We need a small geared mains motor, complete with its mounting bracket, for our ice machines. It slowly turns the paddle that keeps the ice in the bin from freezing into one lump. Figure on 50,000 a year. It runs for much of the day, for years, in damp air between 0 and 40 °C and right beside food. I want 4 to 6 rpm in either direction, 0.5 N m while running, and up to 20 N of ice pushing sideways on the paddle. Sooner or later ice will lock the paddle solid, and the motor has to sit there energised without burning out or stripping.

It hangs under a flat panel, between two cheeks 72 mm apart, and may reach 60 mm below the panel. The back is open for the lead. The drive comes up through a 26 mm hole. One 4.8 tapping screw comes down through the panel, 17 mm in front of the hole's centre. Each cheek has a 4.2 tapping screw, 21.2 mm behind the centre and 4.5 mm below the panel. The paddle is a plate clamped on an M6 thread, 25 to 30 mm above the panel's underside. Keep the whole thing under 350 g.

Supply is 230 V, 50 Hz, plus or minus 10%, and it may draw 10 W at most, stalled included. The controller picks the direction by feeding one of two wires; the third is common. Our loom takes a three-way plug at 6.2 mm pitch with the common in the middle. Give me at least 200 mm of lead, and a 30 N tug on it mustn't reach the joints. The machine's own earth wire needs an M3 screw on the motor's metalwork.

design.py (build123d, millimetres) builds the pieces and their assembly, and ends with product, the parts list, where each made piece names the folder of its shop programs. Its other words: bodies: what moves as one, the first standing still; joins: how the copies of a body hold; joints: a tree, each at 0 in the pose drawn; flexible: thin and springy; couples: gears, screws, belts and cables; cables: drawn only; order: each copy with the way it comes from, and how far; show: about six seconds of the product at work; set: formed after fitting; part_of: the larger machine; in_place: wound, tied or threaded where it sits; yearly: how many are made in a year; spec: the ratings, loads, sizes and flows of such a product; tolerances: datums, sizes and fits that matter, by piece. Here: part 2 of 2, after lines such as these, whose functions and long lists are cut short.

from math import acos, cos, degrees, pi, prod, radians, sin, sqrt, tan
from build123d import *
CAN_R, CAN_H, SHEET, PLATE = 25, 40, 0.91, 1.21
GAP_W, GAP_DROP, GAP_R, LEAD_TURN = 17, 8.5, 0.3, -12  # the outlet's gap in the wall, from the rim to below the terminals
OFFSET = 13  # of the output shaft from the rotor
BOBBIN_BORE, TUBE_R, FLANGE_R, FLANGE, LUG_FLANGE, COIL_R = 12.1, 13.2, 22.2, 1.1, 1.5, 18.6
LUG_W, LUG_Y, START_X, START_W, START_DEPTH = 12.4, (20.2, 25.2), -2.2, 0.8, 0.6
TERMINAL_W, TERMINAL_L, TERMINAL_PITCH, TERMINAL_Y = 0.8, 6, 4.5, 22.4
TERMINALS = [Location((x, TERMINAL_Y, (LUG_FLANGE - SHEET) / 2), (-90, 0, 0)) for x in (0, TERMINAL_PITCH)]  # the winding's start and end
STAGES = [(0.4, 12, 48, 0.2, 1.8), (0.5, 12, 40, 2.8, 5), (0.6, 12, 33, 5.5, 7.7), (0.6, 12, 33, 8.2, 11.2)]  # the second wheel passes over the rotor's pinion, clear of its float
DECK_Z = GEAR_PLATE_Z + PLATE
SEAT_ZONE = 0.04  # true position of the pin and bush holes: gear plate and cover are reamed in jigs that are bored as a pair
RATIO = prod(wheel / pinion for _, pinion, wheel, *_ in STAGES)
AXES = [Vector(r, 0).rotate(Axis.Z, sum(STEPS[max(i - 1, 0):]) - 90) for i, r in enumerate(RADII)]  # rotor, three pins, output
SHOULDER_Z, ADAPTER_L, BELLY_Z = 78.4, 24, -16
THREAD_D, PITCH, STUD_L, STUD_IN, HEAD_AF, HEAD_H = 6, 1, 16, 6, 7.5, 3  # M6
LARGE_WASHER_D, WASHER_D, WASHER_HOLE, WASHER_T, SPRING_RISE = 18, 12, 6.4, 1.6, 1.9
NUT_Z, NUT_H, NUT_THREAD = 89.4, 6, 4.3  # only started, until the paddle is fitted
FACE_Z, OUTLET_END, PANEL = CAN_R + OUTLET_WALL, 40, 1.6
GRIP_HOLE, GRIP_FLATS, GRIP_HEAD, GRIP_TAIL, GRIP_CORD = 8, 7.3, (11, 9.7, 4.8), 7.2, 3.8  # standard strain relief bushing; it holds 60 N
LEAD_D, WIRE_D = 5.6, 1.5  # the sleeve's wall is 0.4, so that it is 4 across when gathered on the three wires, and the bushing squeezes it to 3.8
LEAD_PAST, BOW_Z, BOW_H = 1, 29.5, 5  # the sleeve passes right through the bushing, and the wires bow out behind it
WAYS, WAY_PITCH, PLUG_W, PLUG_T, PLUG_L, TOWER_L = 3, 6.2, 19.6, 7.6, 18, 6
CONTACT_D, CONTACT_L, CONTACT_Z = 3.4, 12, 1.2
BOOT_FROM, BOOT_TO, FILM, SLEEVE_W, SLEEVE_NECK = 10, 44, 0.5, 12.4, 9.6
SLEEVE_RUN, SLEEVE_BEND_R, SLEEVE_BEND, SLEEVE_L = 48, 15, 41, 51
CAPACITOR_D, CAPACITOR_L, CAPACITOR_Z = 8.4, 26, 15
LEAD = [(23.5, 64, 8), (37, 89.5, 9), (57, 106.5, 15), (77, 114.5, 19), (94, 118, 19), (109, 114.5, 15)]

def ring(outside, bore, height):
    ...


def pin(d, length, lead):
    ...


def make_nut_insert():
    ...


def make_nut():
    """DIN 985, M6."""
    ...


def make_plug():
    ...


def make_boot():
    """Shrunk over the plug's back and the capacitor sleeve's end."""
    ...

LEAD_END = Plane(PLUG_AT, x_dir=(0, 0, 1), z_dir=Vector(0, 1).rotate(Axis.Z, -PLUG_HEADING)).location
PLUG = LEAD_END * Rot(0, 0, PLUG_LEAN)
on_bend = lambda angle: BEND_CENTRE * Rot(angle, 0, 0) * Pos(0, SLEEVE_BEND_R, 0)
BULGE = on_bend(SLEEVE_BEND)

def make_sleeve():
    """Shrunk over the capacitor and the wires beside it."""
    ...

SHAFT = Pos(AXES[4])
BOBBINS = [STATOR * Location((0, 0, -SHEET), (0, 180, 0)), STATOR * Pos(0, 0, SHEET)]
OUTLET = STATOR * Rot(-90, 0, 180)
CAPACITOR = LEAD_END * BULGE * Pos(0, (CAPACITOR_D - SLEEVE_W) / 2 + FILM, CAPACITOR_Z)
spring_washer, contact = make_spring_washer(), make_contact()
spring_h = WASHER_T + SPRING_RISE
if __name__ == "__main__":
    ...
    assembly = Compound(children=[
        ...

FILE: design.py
        SHAFT * Pos(0, 0, SHOULDER_Z + WASHER_T + spring_h) * ring(WASHER_D, WASHER_HOLE, WASHER_T),  # Washer-1
        SHAFT * Location((0, 0, SHOULDER_Z + 2 * WASHER_T + spring_h), 40) * spring_washer,  # Spring washer-2
        SHAFT * Location((0, 0, NUT_Z), 15) * make_nut(),  # Lock nut-1

        SHAFT * Pos(0, 0, NUT_Z) * make_nut_insert(),  # Lock nut insert-1
        PLUG * make_plug(),  # Plug-1
        *[PLUG * Pos(k * WAY_PITCH, 0, CONTACT_Z) * contact for k in (-1, 0, 1)],  # Contact
        PLUG * make_boot(),  # Plug sleeve-1
        LEAD_END * make_sleeve(),  # Capacitor sleeve-1
        CAPACITOR * pin(CAPACITOR_D, CAPACITOR_L, 0.5),  # Capacitor-1
    ])


def point(place, x=0, y=0, z=0):
    return (place * Pos(x, y, z)).position


def cable(d, finish, points):
    ways = [(points[min(i + 1, len(points) - 1)] - points[max(i - 1, 0)]).normalized() for i in range(len(points))]
    return {"d": d, "finish": finish, "through": [["frame", p, way] for p, way in zip(points, ways)]}


def terminal_tip(coil, post, back=0.7):
    return point(BOBBINS[coil] * TERMINALS[post], z=TERMINAL_L - back)


def lead_run(up):
    return [point(OUTLET, 0, up, OUTLET_END + GRIP_HEAD[2] + 4), *(Vector(x, y, z + up) for x, y, z in LEAD), point(LEAD_END * BULGE, up, 0, SLEEVE_L - 1)]


def to_contact(way, y):
    return [*(point(LEAD_END * place, way * WIRE_D, y) for place in (BULGE, on_bend(0), Pos(0, 0, BOOT_TO - 9))), point(PLUG, way * WAY_PITCH, 0, PLUG_L), point(PLUG, way * WAY_PITCH, 0, CONTACT_Z + CONTACT_L)]


def wire(finish, coil, post, way):
    """It lies in a slack bow between its post and the bushing, so that no pull reaches the solder."""
    bow = point(OUTLET, -way * TERMINAL_PITCH, BOW_H if coil else -BOW_H, BOW_Z)
    gripped = [point(OUTLET * Rot(0, 0, 120 * way), WIRE_D / sqrt(3), 0, OUTLET_END + z) for z in (-GRIP_TAIL, 0, GRIP_HEAD[2])]
    beside = [point(LEAD_END * BULGE, way * WIRE_D, 3.6, z) for z in (CAPACITOR_Z + CAPACITOR_L, CAPACITOR_Z - 2)]
    return cable(WIRE_D, finish, [terminal_tip(coil, post), bow, *gripped, *lead_run(way * WIRE_D), *beside, *to_contact(way, 1)])


UP, DOWN, OUT = [0, 0, 1], [0, 0, -1], Vector(0, 1).rotate(Axis.Z, LEAD_TURN)
ALONG_PLUG = Plane(PLUG).z_dir
SPINS = ["rotor", "first gear", "second gear", "third gear", "output"]
DRIVERS = ["Rotor pinion-1", "First pinion-1", "Second gear-1", "Third gear-1"]
DRIVEN = ["First gear-1", "Second gear-1", "Third gear-1", "Output gear-1"]
NUT = "lock nut DIN 985 M6 with nylon insert, stainless"
CONNECTOR = "plug, 3 ways at 6.2 pitch, 250 V, with crimp socket contacts"


def coil_steps(n):
    inward = (UP, DOWN)[n - 1]
    return {"group": f"coil {n}", "steps": [
        {"put": [f"Terminal pin-{2 * n - 1}", f"Terminal pin-{2 * n}"]},
        {"put": [f"Bobbin-{n}"], "from": -OUT, "travel": 12},  # moulded round the posts
        {"put": [f"Winding-{n}"], "in_place": "wound"},
        {"put": [f"Pole plate-{2 * n - 1}"], "from": inward, "travel": 15},
        {"put": [f"Pole plate-{2 * n}"], "from": -Vector(inward), "travel": 15}]}


def seat_tolerances(axes):
    """A plate is measured from its underside, its bush hole and the first pin's hole."""
    up = Vector(0, 0, 0.75 * PLATE)
    return {"datums": [[-OFFSET, 0, 0], AXES[4] + up, AXES[1] + up], "features": [{"at": at + up, "size": "H7", "position": SEAT_ZONE} for at in axes]}


product = {
    "name": "Ice-turning gear motor with bearing bracket",
    "yearly": 50000,
    "part_of": "ice machine",
    "pieces": {
        "Can": {"folder": "can", "material": "steel DC01", "finish": "zinc steel", "set": True},
        "Cover": {"folder": "cover", "material": "steel DC01", "finish": "zinc steel"},
        "Pole plate": {"folder": "pole_plate", "material": "steel DC01", "finish": "zinc steel"},
        "Gear plate": {"folder": "gear_plate", "material": "steel DC01", "finish": "zinc steel"},
        "Bobbin": {"folder": "bobbin", "material": "PBT-GF30 V0", "finish": "white plastic"},
        "Rotor hub": {"folder": "rotor_hub", "material": "PA6", "finish": "#efecd8 plastic"},
        "Rotor pinion": {"folder": "rotor_pinion", "material": "sintered steel", "finish": "steel"},
        "First gear": {"folder": "first_gear", "material": "acetal (POM)", "finish": "white plastic"},
        "First pinion": {"folder": "first_pinion", "material": "sintered steel", "finish": "steel"},
        "Second gear": {"folder": "second_gear", "material": "sintered steel", "finish": "steel"},  # the steel gears are hardened and soaked in oil, and so are their own bearings
        "Third gear": {"folder": "third_gear", "material": "sintered steel", "finish": "steel"},
        "Output gear": {"folder": "output_gear", "material": "sintered steel", "finish": "steel"},
        "Output shaft": {"folder": "output_shaft", "material": "stainless steel 303", "finish": "stainless steel"},
        "Spindle": {"folder": "spindle", "material": "bearing steel 100Cr6", "finish": "steel"},
        "Bush": {"bought": "flanged sintered bush 7 x 11 x 8, flange 15 x 2, ISO 2795", "material": "sintered bronze SINT-A50, oil-soaked", "finish": "bronze", "grams": 4},
        "Pivot bush": {"bought": "sintered bronze bush 4 x 8 x 4", "material": "sintered bronze SINT-A50, oil-soaked", "finish": "bronze", "grams": 1},
        "Lead outlet": {"folder": "lead_outlet", "material": "PA6 V0", "finish": "white plastic"},
        "Bracket": {"folder": "bracket", "material": "acetal (POM)", "finish": "#efecd8 plastic"},
        "Adapter": {"folder": "adapter", "material": "zinc", "finish": "zinc"},
        "Stud": {"folder": "stud", "material": "stainless steel 304", "finish": "stainless steel"},
        "Winding": {"bought": "enamelled copper wire 0.04 class B, 11000 turns, taped: coil 230 V 3 W", "material": "copper", "finish": "copper", "grams": 13},  # 15 kilohm cold; only the wire is bought
        "Terminal pin": {"bought": "solder terminal post 0.8 square x 6, tinned brass", "material": "brass", "finish": "tin"},
        "Magnet": {"bought": "isotropic ferrite ring magnet 20 x 15 x 18, 12 poles of 90 to 100 mT round its outside", "material": "ferrite", "finish": "#333333 plastic", "grams": 12},  # the grade limits what a jam puts on the plastic teeth
        "Thrust washer": {"bought": "ptfe washer M2, 2.2 x 5 x 0.3", "material": "ptfe", "finish": "white plastic", "grams": 0.01},
        "Wave washer": {"bought": "wave spring washer 25 x 35 x 0.4, free height 2.09, 67 N/mm", "material": "spring steel", "finish": "bright steel", "grams": 1.44, "flexible": True},
        "Gear pin": {"bought": "hardened dowel pin 2 m6 x 16, steel, ISO 8734", "material": "hardened steel, 60 HRC", "finish": "ground steel", "grams": 0.39},
        "Earth nut": {"bought": "CLINCH M3"},
        "Earth washer": {"bought": "serrated lock washer DIN 6798 A M3, 3.2 x 6 x 0.4", "material": "spring steel", "finish": "zinc steel"},
        "Earth screw": {"bought": "ISO7045 M3x5"},
        "Strain relief": {"bought": "strain relief bushing, hole 8 x 7.3, round cord 3.8", "material": "pa6", "finish": "white plastic", "grams": 0.54},
        "Bracket screw": {"bought": "TAPPING 2.9x9.5"},
        "Bearing outer ring": {"bought": "BEARING 627"},
        "Bearing inner ring": {"bought": "BEARING 627"},  # a sliding fit on the shaft; the balls that hold it are not drawn
        "Spring pin": {"bought": "slotted spring pin ISO 8752 2 x 12, stainless", "material": "stainless steel", "finish": "stainless steel"},
        "Large washer": {"bought": "large washer ISO7093 M6, 18 x 1.6, stainless", "material": "stainless steel", "finish": "stainless steel"},
        "Spring washer": {"bought": "spring lock washer M6, DIN 7980, square section, stainless", "material": "stainless steel", "finish": "stainless steel"},
        "Washer": {"bought": "ISO7089 M6", "material": "stainless steel", "finish": "stainless steel"},
        "Lock nut": {"bought": NUT, "material": "stainless steel", "finish": "stainless steel", "threads": [{"male": False, "d": THREAD_D, "pitch": PITCH, "from": [0, 0, 0], "to": [0, 0, NUT_THREAD]}]},
        "Lock nut insert": {"bought": NUT, "material": "PA6", "finish": "#27468f plastic"},
        "Plug": {"bought": CONNECTOR, "material": "PA6 V0", "finish": "#eef2ea plastic"},
        "Contact": {"bought": CONNECTOR, "material": "brass", "finish": "brass", "grams": 0.3},
        "Plug sleeve": {"bought": "heat-shrink sleeve 19 / 9.5, polyolefin", "material": "polyolefin rubber", "finish": "#26252a rubber", "grams": 0.8, "flexible": True},
        "Capacitor sleeve": {"bought": "heat-shrink sleeve 12.7 / 6.4, polyolefin", "material": "polyolefin rubber", "finish": "#26252a rubber", "grams": 1.2, "flexible": True},
        "Capacitor": {"bought": "axial film motor run capacitor 0.15 uF 450 V AC", "material": "PP", "finish": "yellow plastic", "grams": 1.5},  # held by its leads and its shrunk sleeve, which is drawn without a grip
    },
    "bodies": {
        "frame": ["Can-1"],
        "rotor": ["Rotor hub-1", "Rotor pinion-1", "Magnet-1"],
        "first gear": ["First gear-1", "First pinion-1"],
        "second gear": ["Second gear-1"],
        "third gear": ["Third gear-1"],
        "output": ["Output shaft-1", "Output gear-1", "Bearing inner ring-1", "Adapter-1", "Stud-1", "Spring pin-1", "Large washer-1", "Spring washer-1", "Washer-1", "Spring washer-2", "Lock nut-1", "Lock nut insert-1"],
    },
    "joins": [
        ["Spindle-1", "Can-1", "press"], ["Can-1", "Cover-1", "stake"], ["Bush-1", "Cover-1", "press"], ["Pivot bush-1", "Gear plate-1", "press"], ["Strain relief-1", "Lead outlet-1", "snap"],
        *([f"Gear pin-{n}", "Gear plate-1", "press"] for n in (1, 2, 3)),
        *([f"Terminal pin-{n}", f"Bobbin-{(n + 1) // 2}", "overmould"] for n in (1, 2, 3, 4)),
        *([f"Winding-{n}", f"Bobbin-{n}", "linked"] for n in (1, 2)),
        ["Rotor hub-1", "Magnet-1", "glue"], ["Earth nut-1", "Cover-1", "press"],
        ["Output gear-1", "Output shaft-1", "press"],  # the gear's splines bite into a straight knurl, which is drawn smooth
        ["Adapter-1", "Stud-1", "overmould"],  # die-cast round its head
        ["Rotor pinion-1", "Rotor hub-1", "overmould"], ["First pinion-1", "First gear-1", "overmould"],
        ["Spring pin-1", "Adapter-1", "press"], ["Spring pin-1", "Output shaft-1", "press"],
        ["Bearing outer ring-1", "Bracket-1", "press"],  # shut in between ribs and adapter; the inner ring slides on, since the gear case bears no pressing
        ["Plug sleeve-1", "Plug-1", "crimp"], ["Plug sleeve-1", "Capacitor sleeve-1", "crimp"],  # shrunk on by heat
    ],
    "tolerances": {"Gear plate": seat_tolerances(AXES[1:]), "Cover": seat_tolerances(AXES)},
    "joints": [{"name": name, "type": "hinge", "on": "frame", "moves": name, "at": at + Vector(0, 0, DECK_Z), "axis": UP} for name, at in zip(SPINS, AXES)],
    "couples": [{"follows": SPINS[i + 1], "drive": SPINS[i], "ratio": -driver / driven, "between": [DRIVEN[i], DRIVERS[i]]} for i, (_, driver, driven, *_) in enumerate(STAGES)],

    "cables": [
        cable(LEAD_D, "#222226 rubber", [point(OUTLET, z=OUTLET_END - GRIP_TAIL - LEAD_PAST), *lead_run(0)]),  # the PVC sleeve round the three wires; it carries no current, and is drawn unsqueezed in the bushing
        wire("red plastic", 0, 1, -1), wire("black plastic", 1, 1, 1),  # one for each direction
        wire("blue plastic", 1, 0, 0), cable(0.5, "tin", [terminal_tip(0, 0), terminal_tip(1, 0)]),  # common: its bared end is soldered to both middle posts
        *(cable(0.3, "copper", [point(BOBBINS[n], x, COIL_R - 1.5, LUG_FLANGE + 0.5), point(BOBBINS[n], x, LUG_Y[1] + 0.3, LUG_FLANGE), terminal_tip(n, post, 2)])
          for n in (0, 1) for post, x in enumerate((START_X, TERMINAL_PITCH))),  # the windings' ends
        cable(0.8, "yellow plastic", [point(CAPACITOR), *to_contact(1, -1)]),
        cable(0.8, "yellow plastic", [point(CAPACITOR, z=CAPACITOR_L), point(CAPACITOR, -1.4, 1.8, CAPACITOR_L + 2.5), point(CAPACITOR, -2.9, 3.8, CAPACITOR_L), point(CAPACITOR, -2.9, 3.8), *to_contact(-1, -1)]),
    ],

    "order": [
        {"put": ["Can-1"]},
        {"put": ["Spindle-1"], "from": UP, "travel": 45},
        {"put": ["Wave washer-1"], "from": UP, "travel": 45},
        coil_steps(1), coil_steps(2),
        {"group": "stator", "steps": [{"put": ["@coil 1"]}, {"put": ["@coil 2"], "from": UP, "travel": 10},
                                      {"put": ["Lead outlet-1"], "from": OUT, "travel": 12}]},  # once the wires are threaded through it, soldered and tested
        {"put": ["@stator"], "from": UP, "travel": 45},
        {"put": ["Thrust washer-1"], "from": UP, "travel": 45},
        {"group": "rotor", "steps": [{"put": ["Rotor pinion-1"]}, {"put": ["Rotor hub-1"], "from": DOWN, "travel": 25},  # moulded round the pinion
                                     {"put": ["Magnet-1"], "from": UP, "travel": 25}]},
        {"put": ["@rotor"], "from": UP, "travel": 45},
        {"group": "gear plate", "steps": [{"put": ["Gear plate-1"]}, {"put": ["Gear pin-1", "Gear pin-2", "Gear pin-3", "Pivot bush-1"], "from": UP, "travel": 20}]},
        {"put": ["@gear plate"], "from": UP, "travel": 25},
        # Spindle, pins and all teeth are greased for life with 1 g of plastic-safe NSF H1 synthetic grease; it is not drawn
        {"group": "first gear", "steps": [{"put": ["First pinion-1"]}, {"put": ["First gear-1"], "from": DOWN, "travel": 15}]},  # moulded round the pinion
        *({"put": [gear], "from": UP, "travel": 20} for gear in ("@first gear", *DRIVEN[1:3])),
        {"group": "shaft", "steps": [{"put": ["Output shaft-1"]}, {"put": ["Output gear-1"], "from": DOWN, "travel": 18}]},
        {"put": ["@shaft"], "from": UP, "travel": 25},
        {"group": "cover", "steps": [{"put": ["Cover-1"]}, {"put": ["Bush-1"], "from": DOWN, "travel": 10}, {"put": ["Earth nut-1"], "from": UP, "travel": 5}]},
        {"put": ["@cover"], "from": UP, "travel": 32},
        {"put": ["Strain relief-1"], "from": OUT, "travel": 12},
        *({"put": [copy], "from": DOWN, "travel": 10} for copy in ("Earth washer-1", "Earth screw-1")),
        {"group": "bracket", "steps": [{"put": ["Bracket-1"]}, {"put": ["Bearing outer ring-1", "Bearing inner ring-1"], "from": UP, "travel": 12}]},
        {"put": ["@bracket"], "from": UP, "travel": 30},
        {"put": ["Bracket screw-1", "Bracket screw-2"], "from": DOWN, "travel": 15},
        {"group": "adapter", "steps": [{"put": ["Stud-1"]}, {"put": ["Adapter-1"], "from": DOWN, "travel": 25}]},  # cast round the stud
        {"put": ["@adapter"], "from": UP, "travel": 15},
        {"put": ["Spring pin-1"], "from": [0, -1, 0], "travel": 25},  # pressed in with the adapter backed up; food-safe silicone, which is not drawn, then closes its holes
        *({"put": [washer], "from": UP, "travel": 22} for washer in ("Large washer-1", "Spring washer-1", "Washer-1", "Spring washer-2")),
        {"put": ["Lock nut-1", "Lock nut insert-1"], "from": UP, "travel": 10},
        {"put": ["Capacitor-1"], "from": UP, "travel": 15},
        {"put": ["Capacitor sleeve-1"], "in_place": "threaded"},  # both sleeves are slid on wide and then shrunk
        {"put": ["Plug-1", "Contact-1", "Contact-2", "Contact-3"], "from": -ALONG_PLUG, "travel": 20},
        {"put": ["Plug sleeve-1"], "in_place": "threaded"},
    ],
    "show": [{"move": {"rotor": 360 * RATIO}, "seconds": 4, "steady": True}, {"move": {"rotor": 180 * RATIO}, "seconds": 2, "steady": True}],
    "spec": {"volts": 230, "watts": 5,
             "work": [{"drive": "rotor", "by": "motor", "out": "output", "travel": 360 / RATIO, "newtons": 500, "rated": 9}],
             "loads": [{"joint": "output", "newton_metres": 1.8}],  # the most that a jam can put on the greased gears, cold and at 253 V; it runs at 0.5
             "mates": [["Stud-1", "M6"]]},
}
